**Kick-off memo: palletizing robot for flat packs**

A packing company that runs and repairs its own lines wants to stop stacking flat packs by hand. It needs a six-axis palletizing robot arm, with its own stand and a gripper. We plan 500 a year.

**Work**
- Seven packs of one kind arrive standing on edge at 68 mm pitch: 10 to 35 mm thick, up to 300 mm wide, 10 kg together. All are lifted at once.
- Pallet places lie 0.8 to 1.4 m from the robot's upright axis, from 150 mm above the floor to 1.6 m, with the tool pointing down.
- Payload is 35 kg at the tool flange, gripper included. Reach is 1.8 m to the wrist centre.
- Speeds: slew and shoulder 180 deg/s, elbow 200, first two wrist axes 350, flange 400. Slew at least 300 degrees.
- No pack may drop and no axis may sink if current or air fails.

**Site**
- Floor space 1.1 × 1.1 m. Total mass at most 700 kg, for the hall's hoist.
- Dust and splashes: IP54 for the arm, IP67 for the wrist.
- Air at 5 bar. The existing cabinet feeds six 200 V servo axes.

**Must fit**
- Tool flange to ISO 9409-1-50-4-M6.
- The arm must unbolt from its stand and fit the owner's others: four M16 on a 300 mm square.

**Repair**
- The owner's fitters must be able to change any motor on site without separating the arm's joints.

**Cost and shop**
- Works cost aim: €30,000 without the cabinet.
- We are machine builders who buy in castings and machine them. We cannot grind gear flanks, and our tumbler takes pieces up to 300 mm long.

---

## What 35 kg does to each axis

1. **Load case.** The worst hold is the arm stretched out level with the tool level too. I allow 24 kg for the gripper, which leaves 11 kg for packs. About J5 that gives 24 × 0.34 + 11 × 0.49 = 13.6 kg m, or 133 N m. The wrist's own parts bring it to about 159. With estimated link weights, J3 holds 685 N m and J2 1,600.

## Clearing a 1.6 m load

2. **A tall stand, not a longer arm.** The fingertips hang 196 + 349 = 545 mm below the wrist centre, so the top layer needs that centre at 2,145 mm. An arm standing on the floor has its shoulder at 525 mm and gets only about 550 mm out from its axis at that height. Reaching 1.4 m from there takes 2,046 mm from shoulder to wrist, against 1,668 now, and J2 has no torque to spare. A 1,080 mm stand puts the shoulder at 1,604 mm.

3. **An open frame.** Legs of 100 × 100 × 5 and rails of 130 × 50 × 4 hollow section make a frame of about 130 kg. A box of 10 mm plate would weigh 0.69 × 1.04 × 0.01 × 7,850 × 4 = 225 kg and break the mass limit. One of 6 mm plate would weigh about as much as the frame, but its wide, thin sides would drum. The 920 × 1,000 mm floor plate spreads the anchors 860 × 790 mm.

4. **A loose top plate.** The frame warps in welding. The robot's seat is therefore milled in a separate 20 mm plate, which is screwed to the legs on shims.

## Slewing with the cables inside

5. **A hollow waist.** An outside cable loop would have to wrap round the base through 300 degrees. I choose a hollow reducer with a pipe on the axis, lined to a 54 mm bore, and 610 mm of loose harness that twists. One dog and one block stop the slew at 171 degrees either way.

## Keeping weight off the shoulder

6. **Wrist motors behind the elbow.** Three motors weigh 8.8 kg. Moved about 0.97 m forward to the wrist, they would add 83 N m. J3 would then hold 768 of its 770 N m, and J2 1,683. They stay at the rear and drive through three concentric shafts.

7. **Aluminium for what swings.** The lower arm casting weighs about 24 kg in A356. In iron it would gain 40 kg at half its length, or 150 N m on J2. The base stands still, so it is grey iron.

8. **Drives.** The motor column takes off a fifth for gear losses.

| Axis | Needed, N m | Motor through gears | Reducer | Motor rpm / limit |
|---|---|---|---|---|
| J1 | acceleration only | 12 × 128.6 × 0.8 = 1,234 | 980 | 3,857 / 5,000 |
| J2 | 1,600 | 14.3 × 156 × 0.8 = 1,785 | 1,568 | 4,680 / 5,000 |
| J3 | 685 | 5.7 × 169.2 × 0.8 = 771 | 784 | 5,639 / 6,000 |
| J4, J5 | 159 | 2.4 × 93.5 × 0.8 = 179 | 200 | 5,452 / 6,000 |
| J6 | load offset | 2.4 × 60.2 × 0.8 = 116 | 78 | 4,015 / 6,000 |

J1's peak of 2,450 N m turns about 300 kg m² (estimate) up to speed in 0.4 s. J6 is rated at 60 N m, which allows 35 kg to sit 175 mm off its axis. The reducers' own main bearings carry the links; their moment ratings still have to be confirmed.

9. **Lower arm walls.** J1's peak twists the upright arm. The two walls with openings are 12 and 16 mm thick, the others about 10. The window edges are estimated at 54 MPa against a fatigue limit of 60, still to be tested. That is too close for a sand casting that would drop the load if it cracked: the walls round the openings must be thicker, by an amount still to be worked out, which puts some weight on J2. The model that follows still lacks this and the change to the pads named below; both hold up its release.

## Gears without flank grinding

10. Case-hardened spur gears would distort and need grinding. Ours are 42CrMo4, tempered first and finish-hobbed afterwards. The wrist's mitres need harder flanks, so they are case-hardened 16MnCr5 and polished. Straight teeth can be milled in-house. Spiral ones would run more quietly but must be bought, and the cost aim decides against them.

## Gripping seven packs at once

11. **A comb.** Suction cups would find only a top edge, as narrow as 10 mm. Seven small cylinders would need seven sets of hoses and switches. Eight fixed and seven moving fingers at 68 mm pitch, closed by one 50 mm cylinder, need one set. Retracting at 5 bar it pulls π/4 × (50² − 20²) × 0.5 = 825 N, or about 118 N per pack.

12. **Uneven packs.** A 12 mm foam pad on each moving finger gives about 1.5 mm at that force, so one thick pack does not take all of it.

13. **Power or air lost.** The valve is detented, a piloted check valve traps the closing air, and every motor has a brake.

## Making

- Sand castings: base, turret, lower arm, elbow housing, hood, forearm, wrist housing, tilt body. They need draft, core openings and 3 mm or more of stock on most machined faces.
- Sawn and welded section: the stand.
- Laser-cut plate and bent sheet: most of the gripper, brackets, connector box. Plates over 300 mm get a milled 0.4 mm edge break, as they do not fit the tumbler.
- Turned: pipe, liner, bearing sleeve, flange, pillars.
- Moulded: the cover over the cable pipe.
- Bought: motors, reducers, bearings, seals, cylinder, valves, rotary union.

## Cables and hoses

- The harness is crimped and tested on the bench. It is drawn up through the waist, passes round J2, climbs the lower arm and loops to the elbow.
- A conduit runs along the forearm and over the wrist. Its hose and lead end at the rotary union, which passes one air way and eight contacts.

## Assembly and service

1. Weld and paint the stand, shim the top plate, anchor it.
2. Warm the turret, lower in the J1 reducer, add pipe and base; bolt down.
3. Fit the J2 drive, lower arm, elbow and forearm.
4. Slide in the shafts, build up the wrist and shim its mitres.
5. Fit the wrist motors, draw in the harness, clamp it at the waist, fit the J1 motor and close the other clamps.
6. Hang the gripper, close the covers, fill the gear rooms, set the zeros.

Each motor sits in a pilot behind four screws. The pinions are smaller than their pilots and come out with their motors; the shoulder motor has none, and its keyed shaft slides out of the reducer. The arm is propped first, as the brake leaves with the motor. The elbow and wrist motors first need the hood off.

## Check against the brief

- **35 kg at 1.8 m:** the reach is met at 1,818 mm. Motors hold the load. Stretched with the tool level, J2's 1,600 N m is 2% over its reducer's 1,568, but that rating is a mean over the full life, and the reducer's peak is 3,900. With the tool down, as the packs are stacked, J2 holds about 1,440 N m at most; the thicker arm adds a little to both. The mean load over the real cycle, starts and stops included, must be worked out before release; life to be tested.
- **Pallet places:** met; 1,548 mm out at the lowest layer and about 1,730 at the top, and 0.8 m lies within the joint ranges at both heights.
- **Speeds:** met by motor speed; cycle to be tested.
- **Slew:** met, 340 degrees.
- **Packs:** met in thickness and width, not yet in grip; slots close to 4 mm and open to 44, fingers are 356 mm wide. Packs in one lift may differ in thickness by only about 1 mm. A thinner one could fall in the swing, so the real spread must be measured and thicker, softer pads chosen to cover it; the open slots have 9 mm to spare, part of which the thickest packs need to slip in. Their tops must stay 15 mm below the comb plate, as the moving fingers' top lips stand out 3 mm past the pads. The switches do not count packs, and a comb with only a few thin ones may read as empty; if the owner expects part lifts, each slot needs a sensor. The memo gives no pack height: the 0.49 m above suits about 90 mm, so we must ask, and work out J5's load again for taller ones.
- **Loss of power or air:** provided for; to be tested. The brakes' maker must first confirm 1,600 / 156 = 10.3 N m for J2, 685 / 169.2 = 4.0 for J3 and 159 / 93.5 = 1.7 for J4 and J5.
- **Mass:** estimated at about 640 kg, to be weighed. **Floor space:** met, 920 × 1,000 mm.
- **IP54 and IP67:** to be tested. The elbow hood is only a drained dust cover over sealed motors.
- **Flange:** met, four M6 on a 50 mm circle round a 31.5 mm recess. The J6 reducer's screws make it 88 mm wide, too wide for tools that centre on its outside. A 63 mm step at its face, notched to let those screws in, therefore takes tools with a collar up to 6 mm deep; the screw heads lie below the step's foot. This makes the wrist 6 mm longer, which the gripper's 72 mm pillars take back: on 78 mm ones its fingers would hang 6 mm lower and come nearer the stand as the arm folds down. **Foot:** met, four M16 on a 300 mm square.
- **Motor change:** the layout allows it; to be tested.
- **€30,000:** not costed. Sand castings, sawn section, hobbed gears and straight mitres serve it.
- **500 a year:** not shown; the shop's hours per robot have to be worked out.
- **Cabinet:** six 200 V motors match it. Whether it gives J2 21 A, J1 16 A and the brakes 90 V is a question for the owner.
- **Also open:** the large mitres will be loud at 11 m/s; if the owner's noise limit rules them out, spiral ones must be bought. J4 to J6 have only software limits, and a runaway could tear the conduit: the risk assessment must settle whether J4 and J5 need stops. The J1 dog and the J2 and J3 buffers are replaced after a runaway.

design.py (build123d, millimetres) builds the pieces and their assembly, and ends with product, the parts list, where each made piece names the folder of its shop programs. Its other words: bodies: what moves as one, the first standing still; joins: how the copies of a body hold; joints: a tree, each at 0 in the pose drawn; stops: copies that meet at the end of a range; couples: gears, screws, belts and cables; order: each copy with the way it comes from, and how far; show: about six seconds of the product at work; stands: false if it is held, hung or bolted down; mounted: what a wall, door or bench holds; yearly: how many are made in a year; spec: the ratings, loads, sizes and flows of such a product; drives: what moves each axis; tools: tool points with their payload; harnesses: wires and cables with their ends, holds and runs, cut to length. Part 1 of 6:

FILE: design.py
"""Six-axis handling robot of 35 kg payload and 1.8 m reach, on a welded pedestal, with a comb gripper."""
import math
from bisect import bisect
from collections import namedtuple
from functools import cache
from itertools import accumulate

from build123d import *


# ---------------------------------------------------------------- kinds of sizes
# A machined feature, cut from the side "way". Holes (drill, tap, ream) go down from their spots by depth;
# face, spigot, pocket, seat, trench and sink have their floor at the spots and are depth high; a chamfer is the lead-in of a bore.
# inner: the cored or open diameter, a spigot's own diameter, the boss that a trench leaves, or how deep a tapped hole is drilled.
# turn: how far a pocket is turned about its spot. lead: the share of the usual lead-in that a seat has.
Cut = namedtuple("Cut", "kind way spots size depth inner turn lead", defaults=[0, 0, 1])
Turned = namedtuple("Turned", "outside inside grooves", defaults=[(), ()])  # (diameter, z) points; grooves are (diameter, z, width)
Reducer = namedtuple("Reducer", "d pilot output_d length flange_from flange_to circle count screw sunk output_rings input_d dowel")  # dowel: x, diameter
Motor = namedtuple("Motor", "square flange length cap_d cap pilot circle screw shaft shaft_length")
Gear = namedtuple("Gear", "module teeth start width bore")
Mitre = namedtuple("Mitre", "module teeth front back hub end collar bore screw_at")
Buffer = namedtuple("Buffer", "width height wall length screw radius flank ledge")  # it lies on a ledge, at a radius, beside the flank of the lug that meets it
Shell = namedtuple("Shell", "d flange holes pitch nut gland")
WAYS = {"+X": (1, 0, 0), "-X": (-1, 0, 0), "+Y": (0, 1, 0), "-Y": (0, -1, 0), "+Z": (0, 0, 1), "-Z": (0, 0, -1)}


def spread(axis, centre, offsets):
    """Points round a centre, in the plane square to the axis X, Y or Z."""
    x, y, z = centre
    return [{"X": (x, y + a, z + b), "Y": (x + a, y, z + b), "Z": (x + a, y + b, z)}[axis] for a, b in offsets]


def polar(radius, angle):
    return radius * math.cos(math.radians(angle)), radius * math.sin(math.radians(angle))


def ring(axis, centre, circle, count, start=None):
    start = 180 / count if start is None else start
    return spread(axis, centre, [polar(circle / 2, start + 360 * k / count) for k in range(count)])


def corners(axis, centre, a, b):
    return spread(axis, centre, [(i * a / 2, j * b / 2) for i, j in ((-1, -1), (1, -1), (1, 1), (-1, 1))])


def steps(start, *lengths, edge=0.5):
    """The (diameter, z) outline of steps (diameter, up to z) with chamfered edges; a negative edge makes it a bore."""
    points, outer = [], lambda a, b: (a - b) / edge > 2.5
    for k, (d, end) in enumerate(lengths):
        points += [(d - 2 * edge, start), (d, start + abs(edge))] if k == 0 or outer(d, lengths[k - 1][0]) else [(d, start)]
        points += [(d, end - abs(edge)), (d - 2 * edge, end)] if k == len(lengths) - 1 or outer(d, lengths[k + 1][0]) else [(d, end)]
        start = end
    return points


def tip_d(gear):
    return gear.module * (gear.teeth + 2)


def rimmed(gear, *hub):
    """A gear blank's outline: the rim that takes the teeth, and the steps of its hub."""
    top = gear.start + gear.width
    return [(tip_d(gear), gear.start), (tip_d(gear), top)] + ([(hub[0][0], top)] + steps(top, *hub)[2:] if hub else [])


def centres(a, b):
    return a.module * (a.teeth + b.teeth) / 2


# ---------------------------------------------------------------- standards
PITCH = {3: 0.5, 4: 0.7, 5: 0.8, 6: 1, 8: 1.25, 10: 1.5, 12: 1.75, 16: 2}  # ISO 261
CLEAR = {3: 3.4, 4: 4.5, 5: 5.5, 6: 6.6, 8: 9, 10: 11, 12: 13.5, 16: 18}  # ISO 273
HEAD = {3: 5.5, 4: 7, 5: 8.5, 6: 10, 8: 13, 10: 16, 12: 18, 16: 24}  # ISO 4762
SOCKET = {3: 2.5, 4: 3, 5: 4, 6: 5, 8: 6, 10: 8, 12: 10, 16: 14}
KEYS = {12: (4, 1.5), 14: (5, 2), 19: (6, 2.5), 20: (4, 1.5), 22: (6, 2.5), 24: (8, 3), 30: (4, 1.5), 85: (10, 3)}  # shaft: key width, height over it
KEY_LENGTH, KEY_SIZE, KEY_SEAT, KEY_PLAY = 10, 4, 2.5, 0.3  # DIN 6885 A 4 x 4 x 10
BEARINGS = {6001: (12, 17.1, 28, 8), 6004: (20, 27, 42, 12), 6804: (20, 23.8, 32, 7), 6806: (30, 33.8, 42, 7),
            6817: (85, 93, 110, 13), 6901: (12, 15.8, 24, 6)}  # bore, inner ring, outside, width
STOCK, DRAFT, LEAD_IN, BACKLASH, PRESS, PRESSURE_ANGLE = 3, 1.2, 0.6, 0.03, 0.02, 20  # backlash: off each gear of a pair
RING_PRESS, PILOT_PLAY, PLUG_RIB = 0.01, 0.14, 0.09  # bearing seats in steel, centring pilots, ribs of plugs
WARM_SEAT = {24: 24 - 0.012, 42: 42 - 0.02, 110: 110 - 0.04}  # N7 bearing seats in aluminium, which still grip when 35 K warmer
SEAL_PLUGS = {10: (8, 15, 3.5), 6: (5, 10, 2.5)}  # thread: its length, the collar's diameter and height
# Where a dowel or a pilot locates a piece, a diamond pin clocks it: its lands lie across the line between the two, whose length may stray
DIAMOND_PINS = {6: (1, 0.02), 10: (2.5, 0.04), 12: (2.5, 0.04)}  # diameter: width of the lands as in DIN 6321 C, play; they take up 0.06 to 0.1 either way
PIN_PRESS = 0.02  # their ground n6 shanks over the reamed holes
# Small plates are tumbled. On those over 300 long a chamfer mill breaks the outline, and each opening that a finger enters
EDGE_BREAK, OPEN_HOLE = 0.4, 21
# Where a cut runs out into cast skin, and on long bent sheet, the edge is broken 0.2 to 0.5 by hand before coating; it is not drawn
SHIM, ZERO_PIN, WITNESS = 0.5, 8, (3, 2)  # witness marks: diameter, depth
CORD, GROOVE_DEPTH, GROOVE_WIDTH = 2, 1.6, 2.65  # O-rings
BONDED_SEAL = (6.7, 11, 1)  # for M6: bore, outside, thickness
GASKET, GASKET_GAP = 1, 0.85
BEND_R = {2: 2, 3: 4, 4: 5, 5: 6, 6: 8}  # sheet: inner radius
# Cap screws are class 12.9, and the aluminium castings are aged to T6
# Screws and plugs go in with a sealing thread locker, the motor plate and the pipe cover with flange sealant; neither is drawn

# ---------------------------------------------------------------- axes and pose
SHOULDER_X, SHOULDER_Z, LOWER_ARM, ELBOW_RISE, FOREARM, WRIST_LENGTH = 150, 525, 770, 150, 885, 196
# With the tool level, the gripper and its work, 35 kg in all, load J4 and J5 with 159 N m, and at full reach J3 with 685 and J2 with 1,600
J1, J2, J3, J5, J6 = -109, -20, 31, 76, 14
RANGES = {"J1": (-170, 170), "J2": (-100, 160), "J3": (-175, 78), "J4": (-200, 200), "J5": (-140, 140), "J6": (-450, 450)}
POSE = {"J1": J1, "J2": J2, "J3": J3, "J4": 0, "J5": J5, "J6": J6}
OVERRUN = 2  # J2 and J3 meet their buffers so far beyond their ranges
MASTERING = {"J1": 0, "J2": -75, "J3": -55}  # here a pin passes through the zero holes of both links; J4 to J6 have witness marks at 0

# ---------------------------------------------------------------- bought drives
J1_UNIT = Reducer(250, 210, 190, 75, 38, 63, 232, 12, 10, 0, ((150, 9, 12),), 96, (75, 10))  # hollow cycloidal, size 100
J2_UNIT = Reducer(280, 238, 204, 92, 43, 68, 260, 16, 10, 0, ((160, 12, 12),), 42, (80, 10))  # cycloidal, size 160
J3_UNIT = Reducer(189, 150, 128, 66, 37, 55, 168, 12, 8, 0, ((92, 12, 10),), 32, (30, 10))  # cycloidal, size 80
WRIST_UNIT = Reducer(156, 126, 128, 54, 8, 48, 142, 8, 6, 8, ((114, 8, 6), (86, 8, 6)), 45, (-43, 6))  # J4 and J5, hollow
J6_UNIT = Reducer(104, 80, 80, 38, 7, 33, 93, 12, 4, 9.5, ((66, 6, 5),), 24, (-34, 4))
J1_RATIO, J2_RATIO, J3_RATIO, WRIST_RATIO, J6_RATIO = 36, 156, 57, 45, 29
MAIN_MOTOR = Motor(130, 14, 168, 126, 32, 110, 145, 8, 24, 58)
SHOULDER_MOTOR = MAIN_MOTOR._replace(length=186)
ELBOW_MOTOR = Motor(100, 10, 122, 80, 26, 95, 115, 6, 19, 42)
WRIST_MOTOR = Motor(70, 7, 130, 62, 24, 60, 75, 5, 14, 35)
MOTOR_PILOT, SOCKET_HEIGHT = 6, 12
CAP_RECESS, CAP_RECESS_DEPTH = (36, 56, 4), 1.5  # in the large encoders' caps

# ---------------------------------------------------------------- gears, all
# Every mesh and reducer runs in a closed bath of fluid grease, NLGI 00, with an inlet and an outlet
# The spur gears' pitch lines reach 14 m/s at most, and their flanks bear 515 MPa at peak torque, against an endurance limit of 750
# Their teeth are finish-cut in steel tempered to 30 HRC, so that no quench distorts them, in place of case-hardened and ground ones
# The mitres' flanks bear 850 MPa at peak torque; they are case-hardened to 60 HRC for a limit of 1,450, and polished
J1_WHEEL, J1_PINION = Gear(2, 100, 0, 20, 85), Gear(2, 28, 0, 21, 24)
J3_WHEEL, J3_PINION = Gear(1.5, 92, 0, 16, 22), Gear(1.5, 31, 0, 17, 19)
J4_WHEEL, J5_WHEEL, J6_WHEEL = (Gear(1.5, 54, 0, 10, bore) for bore in (30, 20, 12))
WRIST_PINION, TILT_GEAR = Gear(1.5, 26, 0, 10, 14), Gear(1.5, 72, 7, 10, 12)
SMALL_MITRE, LARGE_MITRE = Mitre(2.5, 14, 12, 23, 24, 32, 15, 12, 27), Mitre(2.5, 32, 32, 45, 34, 57, 26, 20, 50.5)  # straight teeth
MITRE_ROOT_R = 0.8
SHORT_PINION, LONG_PINION, PINION_HUB = 26, 46, 26
# The J5 shaft's rear bearing slides in the J4 wheel, where a wave spring holds the shaft's mitre back on its shim and takes up the forearm's growth
WAVE_SPRING = (26, 31.5, 1.5)  # inside, outside, fitted height
FLOAT_DEPTH = BEARINGS[6804][3] + WAVE_SPRING[2]
WEB_HOLES = {"Tilt gear": (24, 62), "J3 wheel": (25, 88)}  # six of this diameter, on this circle
BLANKS = {
    "J1 wheel": Turned(rimmed(J1_WHEEL, (91, 25)), steps(0, (85, 25), edge=-0.5)),  # the keyway cuts right through its collar
    "J1 pinion": Turned(rimmed(J1_PINION, (42, 50)), steps(0, (24, 50), edge=-0.5)),
    "J3 wheel": Turned(rimmed(J3_WHEEL, (40, 32)), steps(0, (22, 32), edge=-0.5)),
    "J3 pinion": Turned(rimmed(J3_PINION, (36, 32)), steps(0, (19, 32), edge=-0.5)),
    "J4 wheel": Turned(rimmed(J4_WHEEL, (41, 19), (33.5, 20)), steps(0, (32.01, FLOAT_DEPTH), (30 - PRESS, 20), edge=-0.3)),
    "J5 wheel": Turned(rimmed(J5_WHEEL, (32, 19), (23.6, 20)), steps(0, (24 - RING_PRESS, 6), (20 - PRESS, 20), edge=-0.3)),
    "J6 wheel": Turned(rimmed(J6_WHEEL, (24, 15), (15, 16)), steps(0, (12 - PRESS, 16), edge=-0.3)),
    "J4 pinion": Turned(rimmed(WRIST_PINION, (PINION_HUB, LONG_PINION)), steps(0, (14, LONG_PINION), edge=-0.5)),
    "Wrist pinion": Turned(rimmed(WRIST_PINION, (PINION_HUB, SHORT_PINION)), steps(0, (14, SHORT_PINION), edge=-0.5)),
    "Tilt gear": Turned([(17, 0), (17, 1), (22, 1), (22, 7), *rimmed(TILT_GEAR)], steps(0, (12, 12), (18, 17), edge=-0.3)),
}
SET_SCREWS = {"J1 pinion": (6, 38, 42), "J3 wheel": (6, 24, 40), "J3 pinion": (6, 25, 36), "J4 pinion": (4, 36, PINION_HUB), "Wrist pinion": (4, 17, PINION_HUB)}  # thread, z, hub

# ---------------------------------------------------------------- pedestal
FLOOR_W, FLOOR_FRONT, FLOOR_BACK, PLATE_T = 920, -410, 590, 20
LEG, LEG_WALL, LEG_R, LEG_AT, LEG_LENGTH = 100, 5, 10, 278, 1018
# The top plate is machined on its own, and screwed to the legs' welded caps on shims that take up the frame's warp
LEG_SHIM, CAP_HOLES, CAP_CLEAR, CAP_GRIP = 2, 48, 14.5, 8
LEG_PLACES = [Rot(0, 0, 90 * k) * Pos(-LEG_AT, -LEG_AT) * Rot(0, 0, 45) for k in range(4)]
CAP_THREADS = corners("Z", (0, 0, 0), CAP_HOLES, CAP_HOLES)
CAP_SCREWS = [tuple((place * Pos(x, y, CAP_GRIP)).position) for place in LEG_PLACES for x, y, _ in CAP_THREADS]
RAIL_H, RAIL_D, RAIL_WALL, RAIL_R, RAIL_AT = 130, 50, 4, 8, 314
BRACE = 50
TOP_W, TOP_CORNER = 690, 62
TOP_SEAT, TOP_SEAT_AT, TOP_SEAT_DEPTH, TOP_DRAIN = (410, 425, 11), (-21, -29), 1, 20  # milled flat for the robot, whose base drains through it
FRAME_H = LEG_LENGTH + PLATE_T
STAND_H = FRAME_H + LEG_SHIM + 2 * PLATE_T
POST_LENGTH = (FRAME_H - 3 * RAIL_H) / 2
RAIL_LEVELS = [PLATE_T + RAIL_H / 2 + k * (RAIL_H + POST_LENGTH) for k in range(3)]
RAIL_LENGTH = 2 * (RAIL_AT - LEG / math.sqrt(2))
BRACE_LENGTH = 2 * LEG_AT * math.sqrt(2) - LEG
HALF_BRACE, BRACE_Z = (BRACE_LENGTH - BRACE) / 2, RAIL_LEVELS[1] + (RAIL_H - BRACE) / 2
RAILS = [(0, 0), (0, 1), (0, 2), (0, 3), (1, 0), (1, 2), (2, 0), (2, 1), (2, 2), (2, 3)]  # level, side
ANCHOR_HOLE, ANCHORS = 20, [(x, y, PLATE_T) for x in (-430, 430) for y in (-300, 490)]
LEVELLERS = [(x, y, PLATE_T) for x in (-330, 330) for y in (FLOOR_FRONT + 28, FLOOR_BACK - 28)]

# ---------------------------------------------------------------- base
FOOT, FOOT_T, FOOT_HOLES = 343, 20, 300
FOOT_DOWEL, FOOT_DOWELS = 12, [(x, 100, 0) for x in (-150, 150)]
BASE_ROOF, BASE_CEILING, BASE_H, BASE_REAR = 150, 138, 165, -230
BASE_PLAN = [(148, BASE_REAR - 6), (148, -192, 9), (128, -176, 9), (128, -122, 20), (146, -70, 60), (146, 146, 140)]  # its right half
BASE_ROOM = [(124, BASE_REAR + 18, 8), (114, -180, 20), (114, -120, 30), (132, -68, 48), (132, 132, 126)]
MOUTH_W, MOUTH_H, MOUTH_Z = 240, 96, 76
STOP_AT, STOP_Z, STOP_L, STOP_W, STOP_H = 180, 130, 60, 100, 55
STOP_FOOT, STOP_LUG, STOP_HOLES, STOP_GRIP = 27, 20, (32, 72), 15
J1_ZERO = (-170, -20)  # on the turret
J1_FACE = BASE_H - STOCK
PIPE_D, PIPE_BORE, PIPE_FLANGE, PIPE_FLANGE_T, PIPE_LENGTH = 65, 58, 84, 4, 166
PIPE = Turned(steps(0, (PIPE_FLANGE - 0.1, PIPE_FLANGE_T - 0.2), (PIPE_D - 0.04, PIPE_LENGTH), edge=1), steps(0, (PIPE_BORE - 0.09, PIPE_LENGTH), edge=-1.5),
              [(PIPE_D - 2 * GROOVE_DEPTH, 10, GROOVE_WIDTH)])
LINER_WALL, LINER_OVER = 2, 4  # the harness slides on the pipe's liner, which hangs by its collar and stands out at both ends
LINER = Turned(steps(-LINER_OVER, (PIPE_BORE, PIPE_LENGTH), (PIPE_D - 1, PIPE_LENGTH + LINER_OVER)),
               steps(-LINER_OVER, (PIPE_BORE - 2 * LINER_WALL, PIPE_LENGTH + LINER_OVER), edge=-1))
ANCHOR_T, ANCHOR_X, ANCHOR_Z, ANCHOR_END = 4, (-24, 40), (13, 38), -163  # the harness anchor reaches in through the mouth
ANCHOR_SCREWS, BASE_CLIP = [(x, BASE_REAR, 20) for x in (-12, 28)], (24, -175, ANCHOR_Z[1])
BOX_SCREWS = corners("Y", (0, BASE_REAR, MOUTH_Z + 5), 264, 80)
EARTH_AT, EARTH_WINDOW, EARTH_NUT, EARTH_LUG = (-132, BASE_REAR, MOUTH_Z + 5), 15, 5.2, 0.8  # two ring lugs lie between two nuts
BASE_CUTS = {
    "foot": Cut("face", "-Z", [(-21, -32, 0)], (395, 415, 1), STOCK),
    "carrier screw seats": Cut("sink", "-Z", ring("Z", (0, 0, BASE_CEILING + 2), 150, 9), 22, 3),
    "foot dowels": Cut("ream", "-Z", FOOT_DOWELS, FOOT_DOWEL, FOOT_T + STOCK + 1),
    "top": Cut("face", "+Z", [(0, 0, BASE_H)], (235, 235, 1), STOCK),
    "stop pad": Cut("pocket", "+Z", [(-STOP_AT - 18, 0, STOP_Z)], (100, 130, 11), STOCK),
    "carrier seat": Cut("seat", "+Z", [(0, 0, J1_FACE)], J1_UNIT.output_d, STOCK, PIPE_BORE),
    "pipe seat": Cut("seat", "+Z", [(0, 0, J1_FACE - PIPE_FLANGE_T)], PIPE_FLANGE, PIPE_FLANGE_T, PIPE_BORE),
    "carrier holes": Cut("drill", "+Z", ring("Z", (0, 0, J1_FACE), 150, 9), CLEAR[12], 24),
    "foot bolt seats": Cut("sink", "+Z", corners("Z", (0, 0, FOOT_T), FOOT_HOLES, FOOT_HOLES), 32, 4),
    "foot holes": Cut("drill", "+Z", corners("Z", (0, 0, FOOT_T), FOOT_HOLES, FOOT_HOLES), CLEAR[16], FOOT_T + 0.5),
    "stop threads": Cut("tap", "+Z", corners("Z", (-STOP_AT, 0, STOP_Z), *STOP_HOLES), 12, 23),
    "carrier dowel": Cut("ream", "+Z", [(J1_UNIT.dowel[0], 0, J1_FACE)], J1_UNIT.dowel[1], J1_UNIT.dowel[1]),
    "J1 zero hole": Cut("ream", "+Z", [tuple(Vector(*J1_ZERO, BASE_ROOF).rotate(Axis.Z, 90 + MASTERING["J1"]))], ZERO_PIN, 6),
    "rear": Cut("face", "-Y", [(0, BASE_REAR, MOUTH_Z)], (305, 165, 1), 7),
    "spacer screw room": Cut("sink", "-Y", [(0, BASE_REAR + 6, 148)], 12, 6),
    "box threads": Cut("tap", "-Y", BOX_SCREWS, 6, 12),
    "anchor threads": Cut("tap", "-Y", ANCHOR_SCREWS, 6, 11, 13),
    "earth thread": Cut("tap", "-Y", [EARTH_AT], 6, 12),
}

# ---------------------------------------------------------------- connector box; x across, y up, z from its back toward the panel
BOX_W, BOX_H, BOX_D, BOX_T, BOX_Z, PANEL_T = 404, 152, 102, 2, 84, 3
PANEL_GASKET, PANEL_GASKET_W, BOX_RIM = 2, 6, BOX_D - 1.6  # the spacers set the gasket's squeeze
BOX_BACK = BASE_REAR - GASKET_GAP - BOX_T
BOX_STUD, PANEL_STUD, STUD_HOLE, STUD_LENGTH = (-176, -48), (-172, -40), 6, 20  # earth studs on faces left bare
SPACERS = [(x, y) for x in (-188, 0, 188) for y in (-64, 64) if (x, y) != (0, -64)]
POWER_AT, SIGNAL_AT, BATTERY_AT = (-133, 18), (-76, -20), (0, -8)
AIR_AT, USER_AT = [(105, 52), (154, 52)], [(105, -26), (157, -26)]
POWER_SHELL, SIGNAL_SHELL = Shell(48, 60, 49, 6.5, 54, 32), Shell(34, 46, 36, 4, 42, 24)
SHELLS = [(POWER_AT, POWER_SHELL), *[(at, SIGNAL_SHELL) for at in (SIGNAL_AT, *USER_AT)]]
SOCKET_SCREWS = [p for at, shell in SHELLS for p in corners("Z", (*at, 0), shell.holes, shell.holes)]
SOCKET_OUT, SOCKET_IN, SOCKET_FLANGE, PLUG_LENGTH, PLUG_GLAND = 20, 12, 4, 68, (0, -50, 49)
BATTERY_W, BATTERY_H, BATTERY_DEPTH, BATTERY_FLANGE, BATTERY_SCREWS = 66, 58, 20, (88, 72), 77
CELL_D, CELL_LENGTH, CELL_PITCH = 14.5, 50.5, 15  # IEC R6
BOARD_W, BOARD_D, BOARD_T, BOARD_HOLES, BOARD_AT, STANDOFF = 124, 56, 1.6, (114, 46), (112, 44), 10
AIR_PORT_D = 14

# ---------------------------------------------------------------- turret; x forward, y to the left, z from the base's foot
DECK_Z, DECK_TOP, DECK_WALL, DECK_CEILING, TURRET_PARTING, DECK_LEFT, DECK_RIGHT = 225, 292, 12, 280, 100, 150, -208
DECK_ROOF, DECK_RIBS = 268, ((95, 0, 24, 420), (186, 0, 48, 420), (0, 108, 700, 26))  # x, y, length, width
DECK_PLAN = [(205, 100), (200, -60, 110), (112, DECK_RIGHT, 60), (-160, DECK_RIGHT, 60), (-280, -30, 150), (-318, 100),
             (-290, DECK_LEFT + STOCK, 25), (180, DECK_LEFT + STOCK, 25)]
CHEEK = [(-312, 280), (-320, 362, 25), (-402, 388, 50), (-432, 465, 90), (-396, 572, 50), (-260, 545, 200), (-130, 556, 200),
         (110, 652, 60), (250, 600, 60), (286, 510, 60), (296, 402, 40), (204, 358, 25), (200, 280)]
CHEEK_NEAR, CHEEK_FAR, CHEEK_WEB, RIB_X = 89, 130, 106, 176
CHEEK_RECESS = [(-290, 312, 12), (-60, 312, 20), (-60, 560, 14), (-128, 536, 100), (-260, 526, 100), (-382, 550, 20), (-410, 468, 60), (-388, 404, 30),
                (-298, 378, 30)]
RIB_ROWS = ((-50, 12, 290), (30, 16, 372), (96, 20, 422))  # y, half width, top
# The robot is craned by two slings: one through the turret's eye, with its cap out, and one round the lower arm
LUG_AT, LUG_R, LUG_FACE, LUG_HOLE = (-338, 474), 84, 78, 50
J1_MOTOR_ANGLE, J1_MOTOR_Z, J1_GEAR_Z = 262, 320, 257
J1_MOTOR_AT = polar(centres(J1_WHEEL, J1_PINION), J1_MOTOR_ANGLE)
J1_BEARING_Z, J1_SEAL = J1_GEAR_Z + 25, (PIPE_D, 85, 10)
J2_MOTOR_Y, J2_CASE_Y, J2_FLOOR = 75, 135, 104
POST_AT, POST_H, CABLE_WINDOW = (-25, 83, 470), 65, (-190, 336)
POST = Turned(steps(0, (18, POST_H)), [(CLEAR[6], 0), (CLEAR[6], POST_H)])
# A cover shuts the cable pipe's mouth and the twisting cores in, up to a split grommet under the turret's clamp; the plugs pass its hole one by one
PIPE_COVER_FOOT, PIPE_COVER_BORE, PIPE_COVER_WALL, PIPE_COVER_H = (98, 98, 14), (76, 68), 3, 135
PIPE_COVER_SCREWS = corners("Z", (0, 0, J1_MOTOR_Z), 76, 76)
GROMMET_HOLE, GROMMET_D, GROMMET_LIPS = 56, 64, (3, 7)
BRACKET_SCREWS = [(x, DECK_LEFT, 262) for x in (5, 55)]
GUARD_X, GUARD_Y, GUARD_W, GUARD_H, GUARD_FOOT, GUARD_T = -118, -196, 56, 104, 42, 5
GUARD_TIE, GUARD_TIES = 5, [(GUARD_X + 16 * k, GUARD_Y, J1_MOTOR_Z + 26) for k in (-1, 0, 1)]
GUARD_SCREWS = [(GUARD_X + x, GUARD_Y + 28, J1_MOTOR_Z) for x in (-14, 14)]
# The J1 dog bears the drive's peak torque unharmed. In a runaway its neck bends at 40 kN, which puts 130 MPa on its seat;
# it takes up the arm's 1,500 J in 50 degrees, and is replaced
DOG_D, DOG_H, DOG_SCREW_Z = 36, 65, 240
DOG_SHANK, DOG_NECK, DOG_SEAT = 30, 20, 75
DOG = Turned(steps(-DOG_SEAT, (DOG_SHANK - 0.1, DOG_NECK), edge=1)[:2] + [(DOG_SHANK - 0.1, DOG_NECK), (DOG_D, DOG_NECK + 8), (DOG_D, DOG_H - 1), (DOG_D - 2, DOG_H)])
# The buffers of J2 and J3 are aluminium tubes that bear the drives' peak torque; in a runaway they fold between two cast lugs, and are replaced
# J2's folds at 41 kN, 66 at first, and takes up 2,000 J; the arm brings 1,250, and its lug bears 100 MPa
J2_BUFFER, J2_BUFFER_Y = Buffer(40, 40, 2.5, 70, 6, 178, 26, 20), J2_CASE_Y
J2_LUG, J2_ZERO_R = [(147, J2_BUFFER_Y - 1, 4), (208, J2_BUFFER_Y - 1, 4), (228, 204), (147, 204)], 175
J2_ENDS = [(end + side * OVERRUN, side) for end, side in zip(RANGES["J2"], (-1, 1))]


def by_lug(angle, y, radius=J2_BUFFER.radius, beside=0):
    """Where the lower arm's lug, or a point beside it, passes the turret's cheek at that angle of J2."""
    return tuple(Vector(beside, y, radius).rotate(Axis.Y, angle) + (SHOULDER_X, 0, SHOULDER_Z))


def buffer_foot(buffer):
    """How far from the middle of the lug the buffer's abutment stands."""
    return buffer.flank + buffer.length


def between_buffers(half, short):
    """The corners of what stands on the cheek between J2's buffers, and reaches so far under each."""
    return [(*by_lug(angle, 0, J2_BUFFER.radius + half * k, side * (buffer_foot(J2_BUFFER) - short))[::2], 4) for angle, side in J2_ENDS for k in (-side, side)]


J2_LEDGES, J2_ABUTMENT = between_buffers(24, J2_BUFFER.ledge), between_buffers(29, 4) + [(44, 302, 30), (-24, 354, 30)]
ABUTMENT_HOLLOW, ABUTMENT_FLOOR = [(-12, 371, 6), (24, 380, 10), (86, 344, 8), (96, 319, 6), (48, 320, 14)], 116
J2_BUFFER_SCREWS = [by_lug(angle, J2_BUFFER_Y, beside=side * (buffer_foot(J2_BUFFER) - J2_BUFFER.ledge / 2)) for angle, side in J2_ENDS]
J1_PLUG, J2_PLUG = (-28, -198, 301), (SHOULDER_X - 40, J2_MOTOR_Y, SHOULDER_Z + 88)
SADDLE_SCREWS, LUG_THREAD, RIB_THREAD = [(x, *J1_PLUG[1:]) for x in (-130, -108)], (-307, 86, 429), (195, 70, 342)
DECK_PAD, DECK_PAD_DEPTH, DECK_PAD_PITCH = (60, 26, 11), 1.5, 18
DECK_PADS = [(x, DECK_RIGHT + DECK_PAD_DEPTH, 256) for x in (-104, 58)]
J1_VENT, J2_VENT = (-80, 10, J1_MOTOR_Z), (SHOULDER_X - 40, J2_MOTOR_Y, SHOULDER_Z - 88)
TURRET_CUTS = {
    "underside": Cut("face", "-Z", [(-56, -27, DECK_Z)], (530, 370, 1), STOCK),
    "J1 seat": Cut("seat", "-Z", [(0, 0, DECK_CEILING - 1)], J1_UNIT.pilot, DECK_CEILING - 1 - DECK_Z, 66),
    "bearing seat": Cut("seat", "-Z", [(0, 0, J1_BEARING_Z + 13)], WARM_SEAT[110], J1_BEARING_Z + 14 - DECK_CEILING, 66),
    "bearing relief": Cut("pocket", "-Z", [(0, 0, J1_BEARING_Z + 16)], 102, 3, 66),
    "J1 case threads": Cut("tap", "-Z", ring("Z", (0, 0, DECK_Z), J1_UNIT.circle, J1_UNIT.count), 10, 22.5, 25),
    "dog seat": Cut("seat", "-Z", [(0, -STOP_AT, DECK_Z + DOG_SEAT)], DOG_SHANK, DOG_SEAT),
    "J1 zero hole": Cut("ream", "-Z", [(*J1_ZERO, DECK_Z)], ZERO_PIN, DECK_TOP - DECK_Z),
    "J1 motor face": Cut("pocket", "+Z", [(-44, -82, J1_MOTOR_Z)], (240, 270, 11), 10),
    "J1 motor seat": Cut("seat", "+Z", [(*J1_MOTOR_AT, J1_MOTOR_Z - 8)], MAIN_MOTOR.pilot, 8),
    "pinion room": Cut("pocket", "+Z", [(*J1_MOTOR_AT, J1_GEAR_Z - 2)], 64, 62),
    "seal seat": Cut("seat", "+Z", [(0, 0, J1_MOTOR_Z - J1_SEAL[2])], J1_SEAL[1], J1_SEAL[2], 66),
    "J1 motor threads": Cut("tap", "+Z", ring("Z", (*J1_MOTOR_AT, J1_MOTOR_Z), MAIN_MOTOR.circle, 4), 8, 19),
    "guard threads": Cut("tap", "+Z", GUARD_SCREWS, 6, 13),
    "pipe cover threads": Cut("tap", "+Z", PIPE_COVER_SCREWS, 5, 11),
    "J1 vent": Cut("tap", "+Z", [J1_VENT], 10, 13, 46),
    "J2 case face": Cut("face", "+Y", [(SHOULDER_X, J2_CASE_Y, SHOULDER_Z)], 290, STOCK, 225),
    "J2 seat": Cut("seat", "+Y", [(SHOULDER_X, J2_CASE_Y - 26, SHOULDER_Z)], J2_UNIT.pilot, 26, 226),
    "J2 case threads": Cut("tap", "+Y", ring("Y", (SHOULDER_X, J2_CASE_Y, SHOULDER_Z), J2_UNIT.circle, J2_UNIT.count), 10, 23, 58),
    **{f"buffer seat {k}": Cut("pocket", "+Y", [by_lug(angle, J2_BUFFER_Y, beside=side * (buffer_foot(J2_BUFFER) - 16))], (76, 32, 11), J2_BUFFER.height + 5, turn=angle - 90)
       for k, (angle, side) in enumerate(J2_ENDS, 1)},
    "buffer threads": Cut("tap", "+Y", J2_BUFFER_SCREWS, J2_BUFFER.screw, 16),
    "J2 zero hole": Cut("ream", "+Y", [by_lug(MASTERING["J2"], CHEEK_FAR, J2_ZERO_R)], ZERO_PIN, CHEEK_FAR - CHEEK_NEAR + 1),
    "bracket pad": Cut("face", "+Y", [(-55, DECK_LEFT, 256)], (490, 78, 1), STOCK),
    "bracket threads": Cut("tap", "+Y", BRACKET_SCREWS, 8, 14, 16),
    "J2 motor face": Cut("face", "-Y", [(SHOULDER_X, J2_MOTOR_Y, SHOULDER_Z)], 232, STOCK, 100),
    "J2 motor seat": Cut("seat", "+Y", [(SHOULDER_X, J2_MOTOR_Y - 2 * STOCK, SHOULDER_Z)], MAIN_MOTOR.pilot, J2_FLOOR - J2_MOTOR_Y + 2 * STOCK),
    "J2 motor lead-in": Cut("chamfer", "-Y", [(SHOULDER_X, J2_MOTOR_Y, SHOULDER_Z)], MAIN_MOTOR.pilot, 0),
    "J2 motor threads": Cut("tap", "-Y", ring("Y", (SHOULDER_X, J2_MOTOR_Y, SHOULDER_Z), MAIN_MOTOR.circle, 4), 8, 19),
    "J2 grease ports": Cut("tap", "-Y", [J2_PLUG, J2_VENT], 10, 13, 31),
    "spot faces": Cut("sink", "-Y", [J1_PLUG, *SADDLE_SCREWS, LUG_THREAD], 20, 11),
    "spare threads": Cut("tap", "-Y", [*SADDLE_SCREWS, LUG_THREAD], 8, 12),
    "J1 grease port": Cut("tap", "-Y", [J1_PLUG], 10, 13, 45),
    "lifting eye seat": Cut("pocket", "-Y", [(LUG_AT[0], LUG_FACE, LUG_AT[1])], 64, STOCK),
    "lifting eye": Cut("seat", "-Y", [(LUG_AT[0], CHEEK_WEB + 2, LUG_AT[1])], LUG_HOLE, CHEEK_WEB + 2 - LUG_FACE),
    "lifting eye, far edge": Cut("chamfer", "+Y", [(LUG_AT[0], CHEEK_WEB, LUG_AT[1])], LUG_HOLE, 0),
    "clamp pad": Cut("sink", "-Y", [POST_AT], 32, STOCK),
    "clamp thread": Cut("tap", "-Y", [POST_AT], 6, 15),
    "dog screw thread": Cut("tap", "-Y", [(0, DECK_RIGHT, DOG_SCREW_Z)], 8, 17, 19),
    "equipment pads": Cut("pocket", "-Y", DECK_PADS, DECK_PAD, DECK_PAD_DEPTH),
    "equipment threads": Cut("tap", "-Y", [(x + DECK_PAD_PITCH * k, y, z) for x, y, z in DECK_PADS for k in (-1, 0, 1)], 6, DECK_WALL + 4),
    "rib thread": Cut("tap", "+X", [RIB_THREAD], 12, 18),
}
BRACKET_W, BRACKET_T, BRACKET_X, BRACKET_Z, BRACKET_REACH, BRACKET_LEGS = 80, 6, 30, 229, 166, (51, 79)
BRACKET_CLIP, BRACKET_CLIP_ANGLE = (40, DECK_LEFT + BRACKET_REACH, 290), 60

# ---------------------------------------------------------------- lower arm; x from J2 to J3, y to the left, z to the rear
ARM_ROWS = [(-148, 205, 290, -148, 148, 5, 0), (70, 204, 288, -138, 128, 5, 0), (200, 194, 282, -116, 72, 4.5, 0), (330, 178, 264, -96, 76, 4.5, 0),
            (500, 156, 238, -66, 100, 4.5, 0), (600, 142, 222, -56, 132, 4.5, 0), (680, 130, 208, -62, 150, 4.5, 0), (848, 127, 198, -78, 112, 5, 0)]
ARM_ENDS = dict(start=(148, "y"), end=(78, "y"))
ARM_EAR, ARM_EAR_Y, ARM_EAR_T = [(520, 94), (608, 139, 260), (700, 230, 5), (714, 230, 5), (719, 136), (680, 139), (600, 124)], 174, 22
ARM_STEP, ARM_STEP_TOP = [(586, 145, 2), (672, 132.5, 2), (672, 170), (586, 176)], 130
# J1 twists the arm to and fro, so the two walls with holes in them are the thickest, and the windows are short
ARM_ROOM = [(135, 208, 274, -108, 72, 4, 0), (200, 205, 270, -106, 62, 4, 0), (330, 190, 248, -86, 66, 4, 0), (500, 168, 222, -56, 90, 4, 0),
            (600, 154, 206, -46, 120, 4, 0), (695, 143, 203, -48, 132, 4, 0)]
ARM_J2_Y, ARM_J3_Y = J2_CASE_Y + J2_UNIT.flange_to - STOCK, 122
Hub = namedtuple("Hub", "x face seat_r floor well_r rim rim_r screws count")
SHOULDER_HUB = Hub(0, ARM_J2_Y, 122, 225, 114, 293, 136, 250, 8)
ELBOW_HUB = Hub(LOWER_ARM, ARM_J3_Y, 71, 144, 58, 202, 72, 130, 6)
HUB_COVER_T = 3
THRUST_T, THRUST_RINGS = 5, {"J2": (134, 186), "J3": (70, 113)}  # steel rings spread the carrier screws' preload over the casting
# A quadrant on the arm's head carries J3's buffers: each folds at 33 kN, and takes up 910 J
J3_BUFFER, J3_BUFFER_Y = Buffer(30, 15, 2.5, 45, 5, 114, 24, 14), 126
J3_LUG_W, J3_LUG_R = 52, 146  # on the elbow
QUADRANT_R, QUADRANT_Y, J3_ZERO = 147, (110, 144), (11, 120)
J3_ENDS = [(end + side * OVERRUN, -side) for end, side in zip(RANGES["J3"], (-1, 1))]


def by_elbow(angle, x, y, z):
    """Where a point of the elbow lies on the lower arm at that angle of J3."""
    return tuple(Vector(x, y, z).rotate(Axis.Y, 90 + angle) + (LOWER_ARM, 0, 0))


J3_BUFFER_SCREWS = [by_elbow(angle, side * (buffer_foot(J3_BUFFER) - J3_BUFFER.ledge / 2), J3_BUFFER_Y, -J3_BUFFER.radius) for angle, side in J3_ENDS]
ARM_WINDOWS, ARM_WINDOW = (320, 530), (70, 46)
ARM_PADS = [(215, 296), (648, 226)]
ARM_CLIP_ANGLE = 40
ARM_CLIPS = [(ARM_PADS[0][0], ARM_PADS[0][1], 22), (ARM_PADS[1][0] + polar(22, 90 - ARM_CLIP_ANGLE)[0], ARM_PADS[1][1], polar(22, 90 - ARM_CLIP_ANGLE)[1])]
ARM_PLUGS, ARM_PLUG_D = [(255, 186, -18), (545, 149, 18)], 32
ARM_CUTS = {}
for joint, hub, unit in (("J2", SHOULDER_HUB, J2_UNIT), ("J3", ELBOW_HUB, J3_UNIT)):
    circle, count, thread = unit.output_rings[0]
    ARM_CUTS |= {
        f"{joint} cover face": Cut("face", "+Y", [(hub.x, hub.rim, 0)], 2 * hub.rim_r + 4, 6, 2 * hub.well_r - 4),
        f"{joint} thrust ring seat": Cut("pocket", "+Y", [(hub.x, hub.floor, 0)], THRUST_RINGS[joint][1] + 1, 5),
        f"{joint} cover threads": Cut("tap", "+Y", ring("Y", (hub.x, hub.rim, 0), hub.screws, hub.count), 5, 11),
        f"{joint} face": Cut("pocket", "-Y", [(hub.x, hub.face, 0)], 2 * hub.seat_r + 14, 14),
        f"{joint} dowel": Cut("ream", "-Y", [(hub.x + unit.dowel[0], hub.face + STOCK, 0)], unit.dowel[1], unit.dowel[1]),
        f"{joint} seat": Cut("seat", "-Y", [(hub.x, hub.face + STOCK, 0)], unit.output_d, STOCK),
        f"{joint} holes": Cut("drill", "-Y", ring("Y", (hub.x, hub.face + STOCK, 0), circle, count), CLEAR[thread], hub.floor - hub.face),
    }
ARM_CUTS |= {
    "clamp pads": Cut("face", "+Y", [(x, y, 0) for x, y in ARM_PADS], 70, 5),
    "clamp threads": Cut("tap", "+Y", ARM_CLIPS, 6, 11),
    "plug holes": Cut("sink", "-Y", [(x, y + 17, z) for x, y, z in ARM_PLUGS], ARM_PLUG_D, 22),
    **{f"{name} {k}": Cut("pocket", "-Y", [by_elbow(angle, side * (reach - size[1] / 2), floor, -J3_BUFFER.radius - 2)], size, floor - QUADRANT_Y[0], turn=-angle)
       for k, (angle, side) in enumerate(J3_ENDS, 1)
       for name, reach, size, floor in (("buffer seat", buffer_foot(J3_BUFFER), (56, 40, 11), J3_BUFFER_Y),
                                        ("lug way", buffer_foot(J3_BUFFER) - J3_BUFFER.ledge, (66, 70, 11), J3_BUFFER_Y + 3))},
    "buffer threads": Cut("tap", "-Y", J3_BUFFER_SCREWS, J3_BUFFER.screw, 12, 13.5),
    "J2 zero hole": Cut("ream", "-Y", [(J2_ZERO_R, J2_LUG[0][1], 0)], ZERO_PIN, 10),
    "J3 zero hole": Cut("ream", "-Y", [by_elbow(MASTERING["J3"], J3_ZERO[0], QUADRANT_Y[0], J3_ZERO[1])], ZERO_PIN, QUADRANT_Y[1] - QUADRANT_Y[0]),
}

# ---------------------------------------------------------------- elbow; x along the forearm, y to the left, z up from J3
CASE_R, CASE_FRONT, CASE_FLOOR, HUB_R, LOBE_R = 104, 74, 51, 95, 73
J3_CASE_Y = ARM_J3_Y + STOCK - J3_UNIT.flange_to
J3_MOTOR_ANGLE, J3_GEAR_Y, J3_FLOOR = 199, 25, 21
J3_MOTOR_AT = polar(centres(J3_WHEEL, J3_PINION), J3_MOTOR_ANGLE)
WRIST_MOTOR_ANGLES = (0, 146, 219)  # J4, J5, J6
WRIST_MOTORS_AT = [(y, ELBOW_RISE + z) for y, z in (polar(centres(J4_WHEEL, WRIST_PINION), a) for a in WRIST_MOTOR_ANGLES)]
J4_WHEEL_X, J5_WHEEL_X, J6_WHEEL_X = 38, 18, 2
# Two lip seals shut the elbow's bath off from the forearm: one round the J4 shaft, and one in that shaft's front end, round the J5 shaft
# The gaps between the three shafts hold 0.08 litres, and are filled with the bath; the inner one ends in the wrist's closed bath
ELBOW_SEAL, ELBOW_SEAL_X, ELBOW_SEAL_BOSS, SHAFT_SEAL = (30, 40, 7), J4_WHEEL_X + 27, 60, (20, 26, 4)
MOTOR_PLATE_T, MOTOR_PLATE = 10, [(-102, 74, 6), (-11, 74, 6), (-11, 99, 3), (101, 99, 6), (101, 198, 6), (-12, 222, 20), (-102, 222, 6)]
PLATE_SCREWS = [(-94, 86), (-94, 150), (-94, 214), (-6, 208), (50, 195), (92, 192), (92, 107), (50, 107)]
PLATE_DOWELS, PLATE_PLUG = [(-95, 118), (20, 204)], (4, ELBOW_RISE - 30)
CASE_PLUG = (37, -93, 187)
HOOD_RIGHT, HOOD_LEFT, HOOD_TOP, HOOD_BOTTOM, HOOD_WALL, HOOD_R, HOOD_STEP, HOOD_CHIN = -162, 108, 232, -150, 5.5, 12, 45, -32
HOOD_SIDE = [(STOCK, HOOD_TOP), (-188, 227), (-192, 82), (-216, 62), (-210, -106), (-168, -146), (STOCK, HOOD_BOTTOM)]
HOOD_SCREWS, HOOD_BOSS, CHIN_SCREW, CHIN_GRIP, HOOD_GRIP = [(-149, 184), (-149, 62), (95, 219)], 20, (-25, -147, -133), 6, 16
BULKHEAD = [(-30, -148), (-14, -148), (-14, 27, 6), (10, 27), (10, 43), (-30, 43, 8)]
FOREARM_CIRCLE, FOREARM_SCREWS, FOREARM_SPIGOT, SPIGOT = 180, 12, 150, 4
ELBOW_CLIP, CABLE_HOLE = (62, 0, 27), (-28, 4)
HOOD_CLIP, HOOD_CLIP_ANGLE = (-96, 0, 31), -5
CONDUIT_CLIP, CONDUIT_CLIP_ANGLE = (58, -110, 128), 52
J3_PLUGS = [(61, 0, -24), (-52, 0, 33)]
SERVICE_T, SERVICE_X, SERVICE_OUT, SERVICE_Z = 4, (-5, 51), 72, (-91, -62, 24)
SERVICE_SCREWS, TOOL_SOCKET_AT, TOOL_AIR_AT = [(x, 0, -82) for x in (4, 28)], (10, -4), (24, -38)
ELBOW_CUTS = {
    "J3 case face": Cut("pocket", "+Y", [(0, J3_CASE_Y, 0)], 194, J3_BUFFER_Y - J3_CASE_Y, 140),
    "J3 seat": Cut("seat", "+Y", [(0, J3_CASE_Y - 13, 0)], J3_UNIT.pilot, 13, 142),
    "J3 case threads": Cut("tap", "+Y", ring("Y", (0, J3_CASE_Y, 0), J3_UNIT.circle, J3_UNIT.count), 8, 19, 21),
    "J3 zero hole": Cut("ream", "+Y", [(J3_ZERO[0], HOOD_LEFT, J3_ZERO[1])], ZERO_PIN, 8),
    "J3 motor face": Cut("pocket", "-Y", [(-105, 0, -27)], (137, 172, 11), STOCK),
    "hub face": Cut("pocket", "-Y", [(50, 0, -87)], (112, 150, 11), STOCK),
    "clamp pad": Cut("pocket", "-Y", [(62, 0, 8)], (40, 66, 11), STOCK),
    "J3 motor seat": Cut("seat", "-Y", [(J3_MOTOR_AT[0], 44, J3_MOTOR_AT[1])], ELBOW_MOTOR.pilot, 44),
    "J3 motor threads": Cut("tap", "-Y", ring("Y", (J3_MOTOR_AT[0], 0, J3_MOTOR_AT[1]), ELBOW_MOTOR.circle, 4), 6, 12),
    "conduit pad": Cut("sink", "-Y", [CONDUIT_CLIP], 32, STOCK),
    "clamp threads": Cut("tap", "-Y", [ELBOW_CLIP, HOOD_CLIP, CONDUIT_CLIP, *SERVICE_SCREWS], 6, 12),
    "wrist gear port seat": Cut("sink", "-Y", [CASE_PLUG], 18, 8),
    "wrist gear port": Cut("tap", "-Y", [CASE_PLUG], 10, 11, 22),
    "J3 grease ports": Cut("tap", "-Y", J3_PLUGS, 10, 13, J3_FLOOR + 3),
    "rear": Cut("pocket", "-X", [(0, -27, 171)], (296, 150, 11), 7),
    "rear, right": Cut("pocket", "-X", [(0, -92, 84)], (166, 81, 11), 7),
    "bearing seat": Cut("seat", "-X", [(ELBOW_SEAL_X, 0, ELBOW_RISE)], WARM_SEAT[42], ELBOW_SEAL_X - CASE_FLOOR),
    "seal seat": Cut("seat", "-X", [(ELBOW_SEAL_X + ELBOW_SEAL[2], 0, ELBOW_RISE)], *ELBOW_SEAL[1:], lead=0.5),
    "plate threads": Cut("tap", "-X", [(0, y, z) for y, z in PLATE_SCREWS], 6, 12),
    "plate dowels": Cut("ream", "-X", [(0, y, z) for y, z in PLATE_DOWELS], 6, 8),
    "chin pad": Cut("sink", "-X", [CHIN_SCREW], 42, 5),
    "front": Cut("pocket", "+X", [(CASE_FRONT, 0, ELBOW_RISE)], 2 * CASE_R + 4, 12),
    "forearm seat": Cut("trench", "+X", [(CASE_FRONT - SPIGOT - 0.5, 0, ELBOW_RISE)], FOREARM_SPIGOT, SPIGOT + 0.5, ELBOW_SEAL_BOSS),
    "shaft way": Cut("sink", "+X", [(ELBOW_SEAL_X - 1, 0, ELBOW_RISE)], 34, CASE_FRONT - ELBOW_SEAL_X + 1),
    "forearm threads": Cut("tap", "+X", ring("X", (CASE_FRONT, 0, ELBOW_RISE), FOREARM_CIRCLE, FOREARM_SCREWS), 8, 15),
    "cable way": Cut("sink", "+X", [(-31, *CABLE_HOLE)], 42, 18),
    "hood screw seats": Cut("sink", "+X", [(HOOD_GRIP, y, z) for y, z in HOOD_SCREWS] + [(CHIN_SCREW[0] + CHIN_GRIP, *CHIN_SCREW[1:])], 14, 6),
    "hood holes": Cut("drill", "-X", [(0, y, z) for y, z in HOOD_SCREWS] + [CHIN_SCREW], CLEAR[6], HOOD_GRIP + 1),
}

# ---------------------------------------------------------------- wrist; x along the forearm from the wrist centre, y along J5
J4_CASE_X = -254
J4_FACE = J4_CASE_X + WRIST_UNIT.flange_to
BARREL_R, BARREL_NEAR, J5_CASE_Y, COLLAR_R, COLLAR_FRONT, COLLAR_GRIP = 78, -50, 64, 71, -186, 18
J5_FACE = J5_CASE_Y + WRIST_UNIT.flange_to
NECK_ROWS = [(-192, -51, 51, -51, 51, 2, 0), (-168, -50, 50, -49, 49, 2, 0), (-140, -47, 47, -45, 45, 2.2, 0), (-110, -45, 47, -41, 41, 2.4, 0),
             (-82, -44, 50, -39, 39, 2.8, 0), (-60, -44, 54, -45, 45, 3.2, 0), (-35, -44, 56, -62, 62, 3.5, 0)]
NECK_STEP = [(51.3, -190), (49, -146, 2), (42, -136)]
NECK_CORE = 62
BARREL_FLATS = 151  # for the vise
SLEEVE_LENGTH = -LARGE_MITRE.end - J4_FACE
SLEEVE = Turned(steps(0.2, (65.8, 5), (56.08, 25), (50, SLEEVE_LENGTH)),
                steps(0.2, (40, 7), (35, SLEEVE_LENGTH - 12), (WARM_SEAT[42], SLEEVE_LENGTH), edge=-0.5))
J4_FACE_SEAL, J5_FACE_SEAL = 70.2, 34.2
WRIST_SEAL = (20, 40, 7)
COVER_CIRCLE, COVER_SCREWS, COVER_T, COVER_GRIP, COVER_PLUG = 142, 5, 10, 4, (30, 22)

COVER = Turned([(WRIST_UNIT.pilot - 2, -6), (WRIST_UNIT.pilot - 0.06, -5), (WRIST_UNIT.pilot - 0.06, 0), (2 * BARREL_R + 2, 0), (2 * BARREL_R + 3, 0.5),
                (2 * BARREL_R + 3, COVER_T - 3), (2 * BARREL_R - 3, COVER_T)], (), [(WRIST_UNIT.pilot - 2 * GROOVE_DEPTH, -4, GROOVE_WIDTH)])
WRIST_CLIP, WRIST_CLIP_ANGLE = (-197, -82, 0), 22
WRIST_CUTS = {
    "J5 case face": Cut("face", "+Y", [(0, J5_CASE_Y, 0)], 162, 6, 116),
    "J5 seat": Cut("seat", "+Y", [(0, J5_CASE_Y - 8, 0)], WRIST_UNIT.pilot, 8, 118),
    "J5 case threads": Cut("tap", "+Y", ring("Y", (0, J5_CASE_Y, 0), WRIST_UNIT.circle, WRIST_UNIT.count), 6, 14.5, 16.5),
    "cover face": Cut("face", "-Y", [(0, BARREL_NEAR, 0)], 162, 6, 116),
    "cover seat": Cut("seat", "-Y", [(0, BARREL_NEAR + 8, 0)], WRIST_UNIT.pilot, 8, 118),
    "cover threads": Cut("tap", "-Y", ring("Y", (0, BARREL_NEAR, 0), COVER_CIRCLE, COVER_SCREWS, 0), 5, 10),
    "J4 face": Cut("face", "-X", [(J4_FACE - STOCK, 0, 0)], 180, 6, 44),
    "J4 seat": Cut("seat", "-X", [(J4_FACE, 0, 0)], WRIST_UNIT.output_d, STOCK, 48),
    "O-ring seat": Cut("pocket", "-X", [(J4_FACE + GROOVE_DEPTH, 0, 0)], J4_FACE_SEAL + 1, GROOVE_DEPTH, 48),
    "sleeve flange seat": Cut("pocket", "-X", [(J4_FACE + 5, 0, 0)], 66, 5, 48),
    "sleeve seat": Cut("seat", "-X", [(J4_FACE + 34, 0, 0)], 56, 29, 48),
    "J4 holes": Cut("drill", "-X", ring("X", (J4_FACE, 0, 0), 114, 8), CLEAR[6], 23),
    "J4 screw seats": Cut("back", "-X", [(J4_FACE + COLLAR_GRIP, 0, 0)], 146, 6, 103),
    "clamp pad": Cut("sink", "-Y", [WRIST_CLIP], 32, STOCK),
    "clamp thread": Cut("tap", "-Y", [WRIST_CLIP], 6, 11),
    "J4 dowel": Cut("ream", "-X", [(J4_FACE, WRIST_UNIT.dowel[0], 0)], WRIST_UNIT.dowel[1], WRIST_UNIT.dowel[1]),
    "J4 witness mark": Cut("drill", "+Y", [(J4_FACE + 3, COLLAR_R, 0)], *WITNESS),
    "J5 witness mark": Cut("drill", "+Z", [(0, J5_CASE_Y - 5, BARREL_FLATS / 2)], *WITNESS),
}

# ---------------------------------------------------------------- forearm, about its own axis; (radius, x) outlines
FOREARM_END, FOREARM_FLANGE = FOREARM + J4_CASE_X, 12
FOREARM_SKIN = [(102, CASE_FRONT - 8.5), (102, CASE_FRONT + 13.5), (79, CASE_FRONT + 17, 3), (74, 120, 100), (62, 205, 300), (58, 400, 500),
                (57, 582, 30), (79, 606, 6), (79, FOREARM_END + 4)]
FOREARM_CORE = [(0, 18), (66, 20), (66, 115, 100), (55, 205, 300), (51, 400, 500), (50, 606, 6), (58, 613, 4), (58, FOREARM_END + 50), (0, FOREARM_END + 52)]
FOREARM_BOSSES = [(x, 0, 68) for x in (190, 322, 454)]
# A seal carrier shuts the J4 reducer's grease room off from the hollow forearm; its lip runs on the J4 shaft, behind the input's open keyway
J4_WALL_X, J4_WALL_D, J4_WALL_T, J4_SEAL, J4_INPUT_GAP = 598, 106, 10, ELBOW_SEAL, 3
SEAL_CARRIER = Turned(steps(0, (J4_WALL_D + 0.09, J4_WALL_T)), steps(0, (J4_SEAL[0] + 4, J4_WALL_T - J4_SEAL[2]), (J4_SEAL[1], J4_WALL_T), edge=-0.5))
J4_INLET, J4_OUTLET = (616, 0, -77), (616, 0, 77)
FOREARM_CUTS = {
    "spigot end": Cut("face", "-X", [(CASE_FRONT - SPIGOT, 0, 0)], 208, 5, 128),
    "spigot": Cut("spigot", "-X", [(CASE_FRONT, 0, 0)], 208, SPIGOT, FOREARM_SPIGOT - PILOT_PLAY),
    "flange holes": Cut("drill", "-X", ring("X", (CASE_FRONT, 0, 0), FOREARM_CIRCLE, FOREARM_SCREWS), CLEAR[8], 16),
    "screw seats": Cut("back", "-X", [(CASE_FRONT + FOREARM_FLANGE, 0, 0)], 208, 5, 165),
    "J4 case face": Cut("face", "+X", [(FOREARM_END, 0, 0)], 162, 6, 112),
    "J4 seat": Cut("seat", "+X", [(FOREARM_END - 8, 0, 0)], WRIST_UNIT.pilot, 8, 114),
    "J4 case threads": Cut("tap", "+X", ring("X", (FOREARM_END, 0, 0), WRIST_UNIT.circle, WRIST_UNIT.count), 6, 14.5, 16.5),
    "seal carrier seat": Cut("seat", "+X", [(J4_WALL_X, 0, 0)], J4_WALL_D, J4_WALL_T + 1.5),
    "inlet seat": Cut("sink", "-Z", [J4_INLET], 18, STOCK),
    "grease inlet": Cut("tap", "-Z", [J4_INLET], 10, 11, 24),
    "outlet seat": Cut("sink", "+Z", [J4_OUTLET], 18, STOCK),
    "grease outlet": Cut("tap", "+Z", [J4_OUTLET], 10, 11, 24),
    "J4 witness mark": Cut("drill", "+Y", [(FOREARM_END - 5, FOREARM_SKIN[-1][0], 0)], *WITNESS),
    "equipment pads": Cut("sink", "+Z", FOREARM_BOSSES, 32, STOCK),
    "equipment threads": Cut("tap", "+Z", FOREARM_BOSSES, 8, 21, 22),
}
SHAFTS = {"J4 shaft": (30, 23, J4_WHEEL_X + FLOAT_DEPTH, FOREARM_END + 19), "J5 shaft": (20, 13, J5_WHEEL_X + 8, FOREARM - LARGE_MITRE.front - 7),
          "J6 shaft": (12, 0, J6_WHEEL_X, FOREARM - SMALL_MITRE.front)}  # outside, bore, from, to
SHAFT_STOCK, J4_JOURNALS = {"J4 shaft": 31, "J5 shaft": 21, "J6 shaft": 12.5}, (30.5, 58)  # the J4 shaft is ground at its ends, the others all along
SHAFT_LEAD, CIRCLIP, CIRCLIP_X = 1, (11.5, 15.5, 1), J5_WHEEL_X + BEARINGS[6901][3]  # the circlip is DIN 471
STEADY_AT, STEADY = (300, 580), (11.5, 12.8, 8)  # guide rings that keep the J6 shaft from whirling in the J5 shaft
REAR_KEY, FRONT_KEY = 6.4, 10  # from the shafts' ends

# ---------------------------------------------------------------- tilt body; x toward the flange, y along J5
LAY_X = centres(TILT_GEAR, TILT_GEAR)
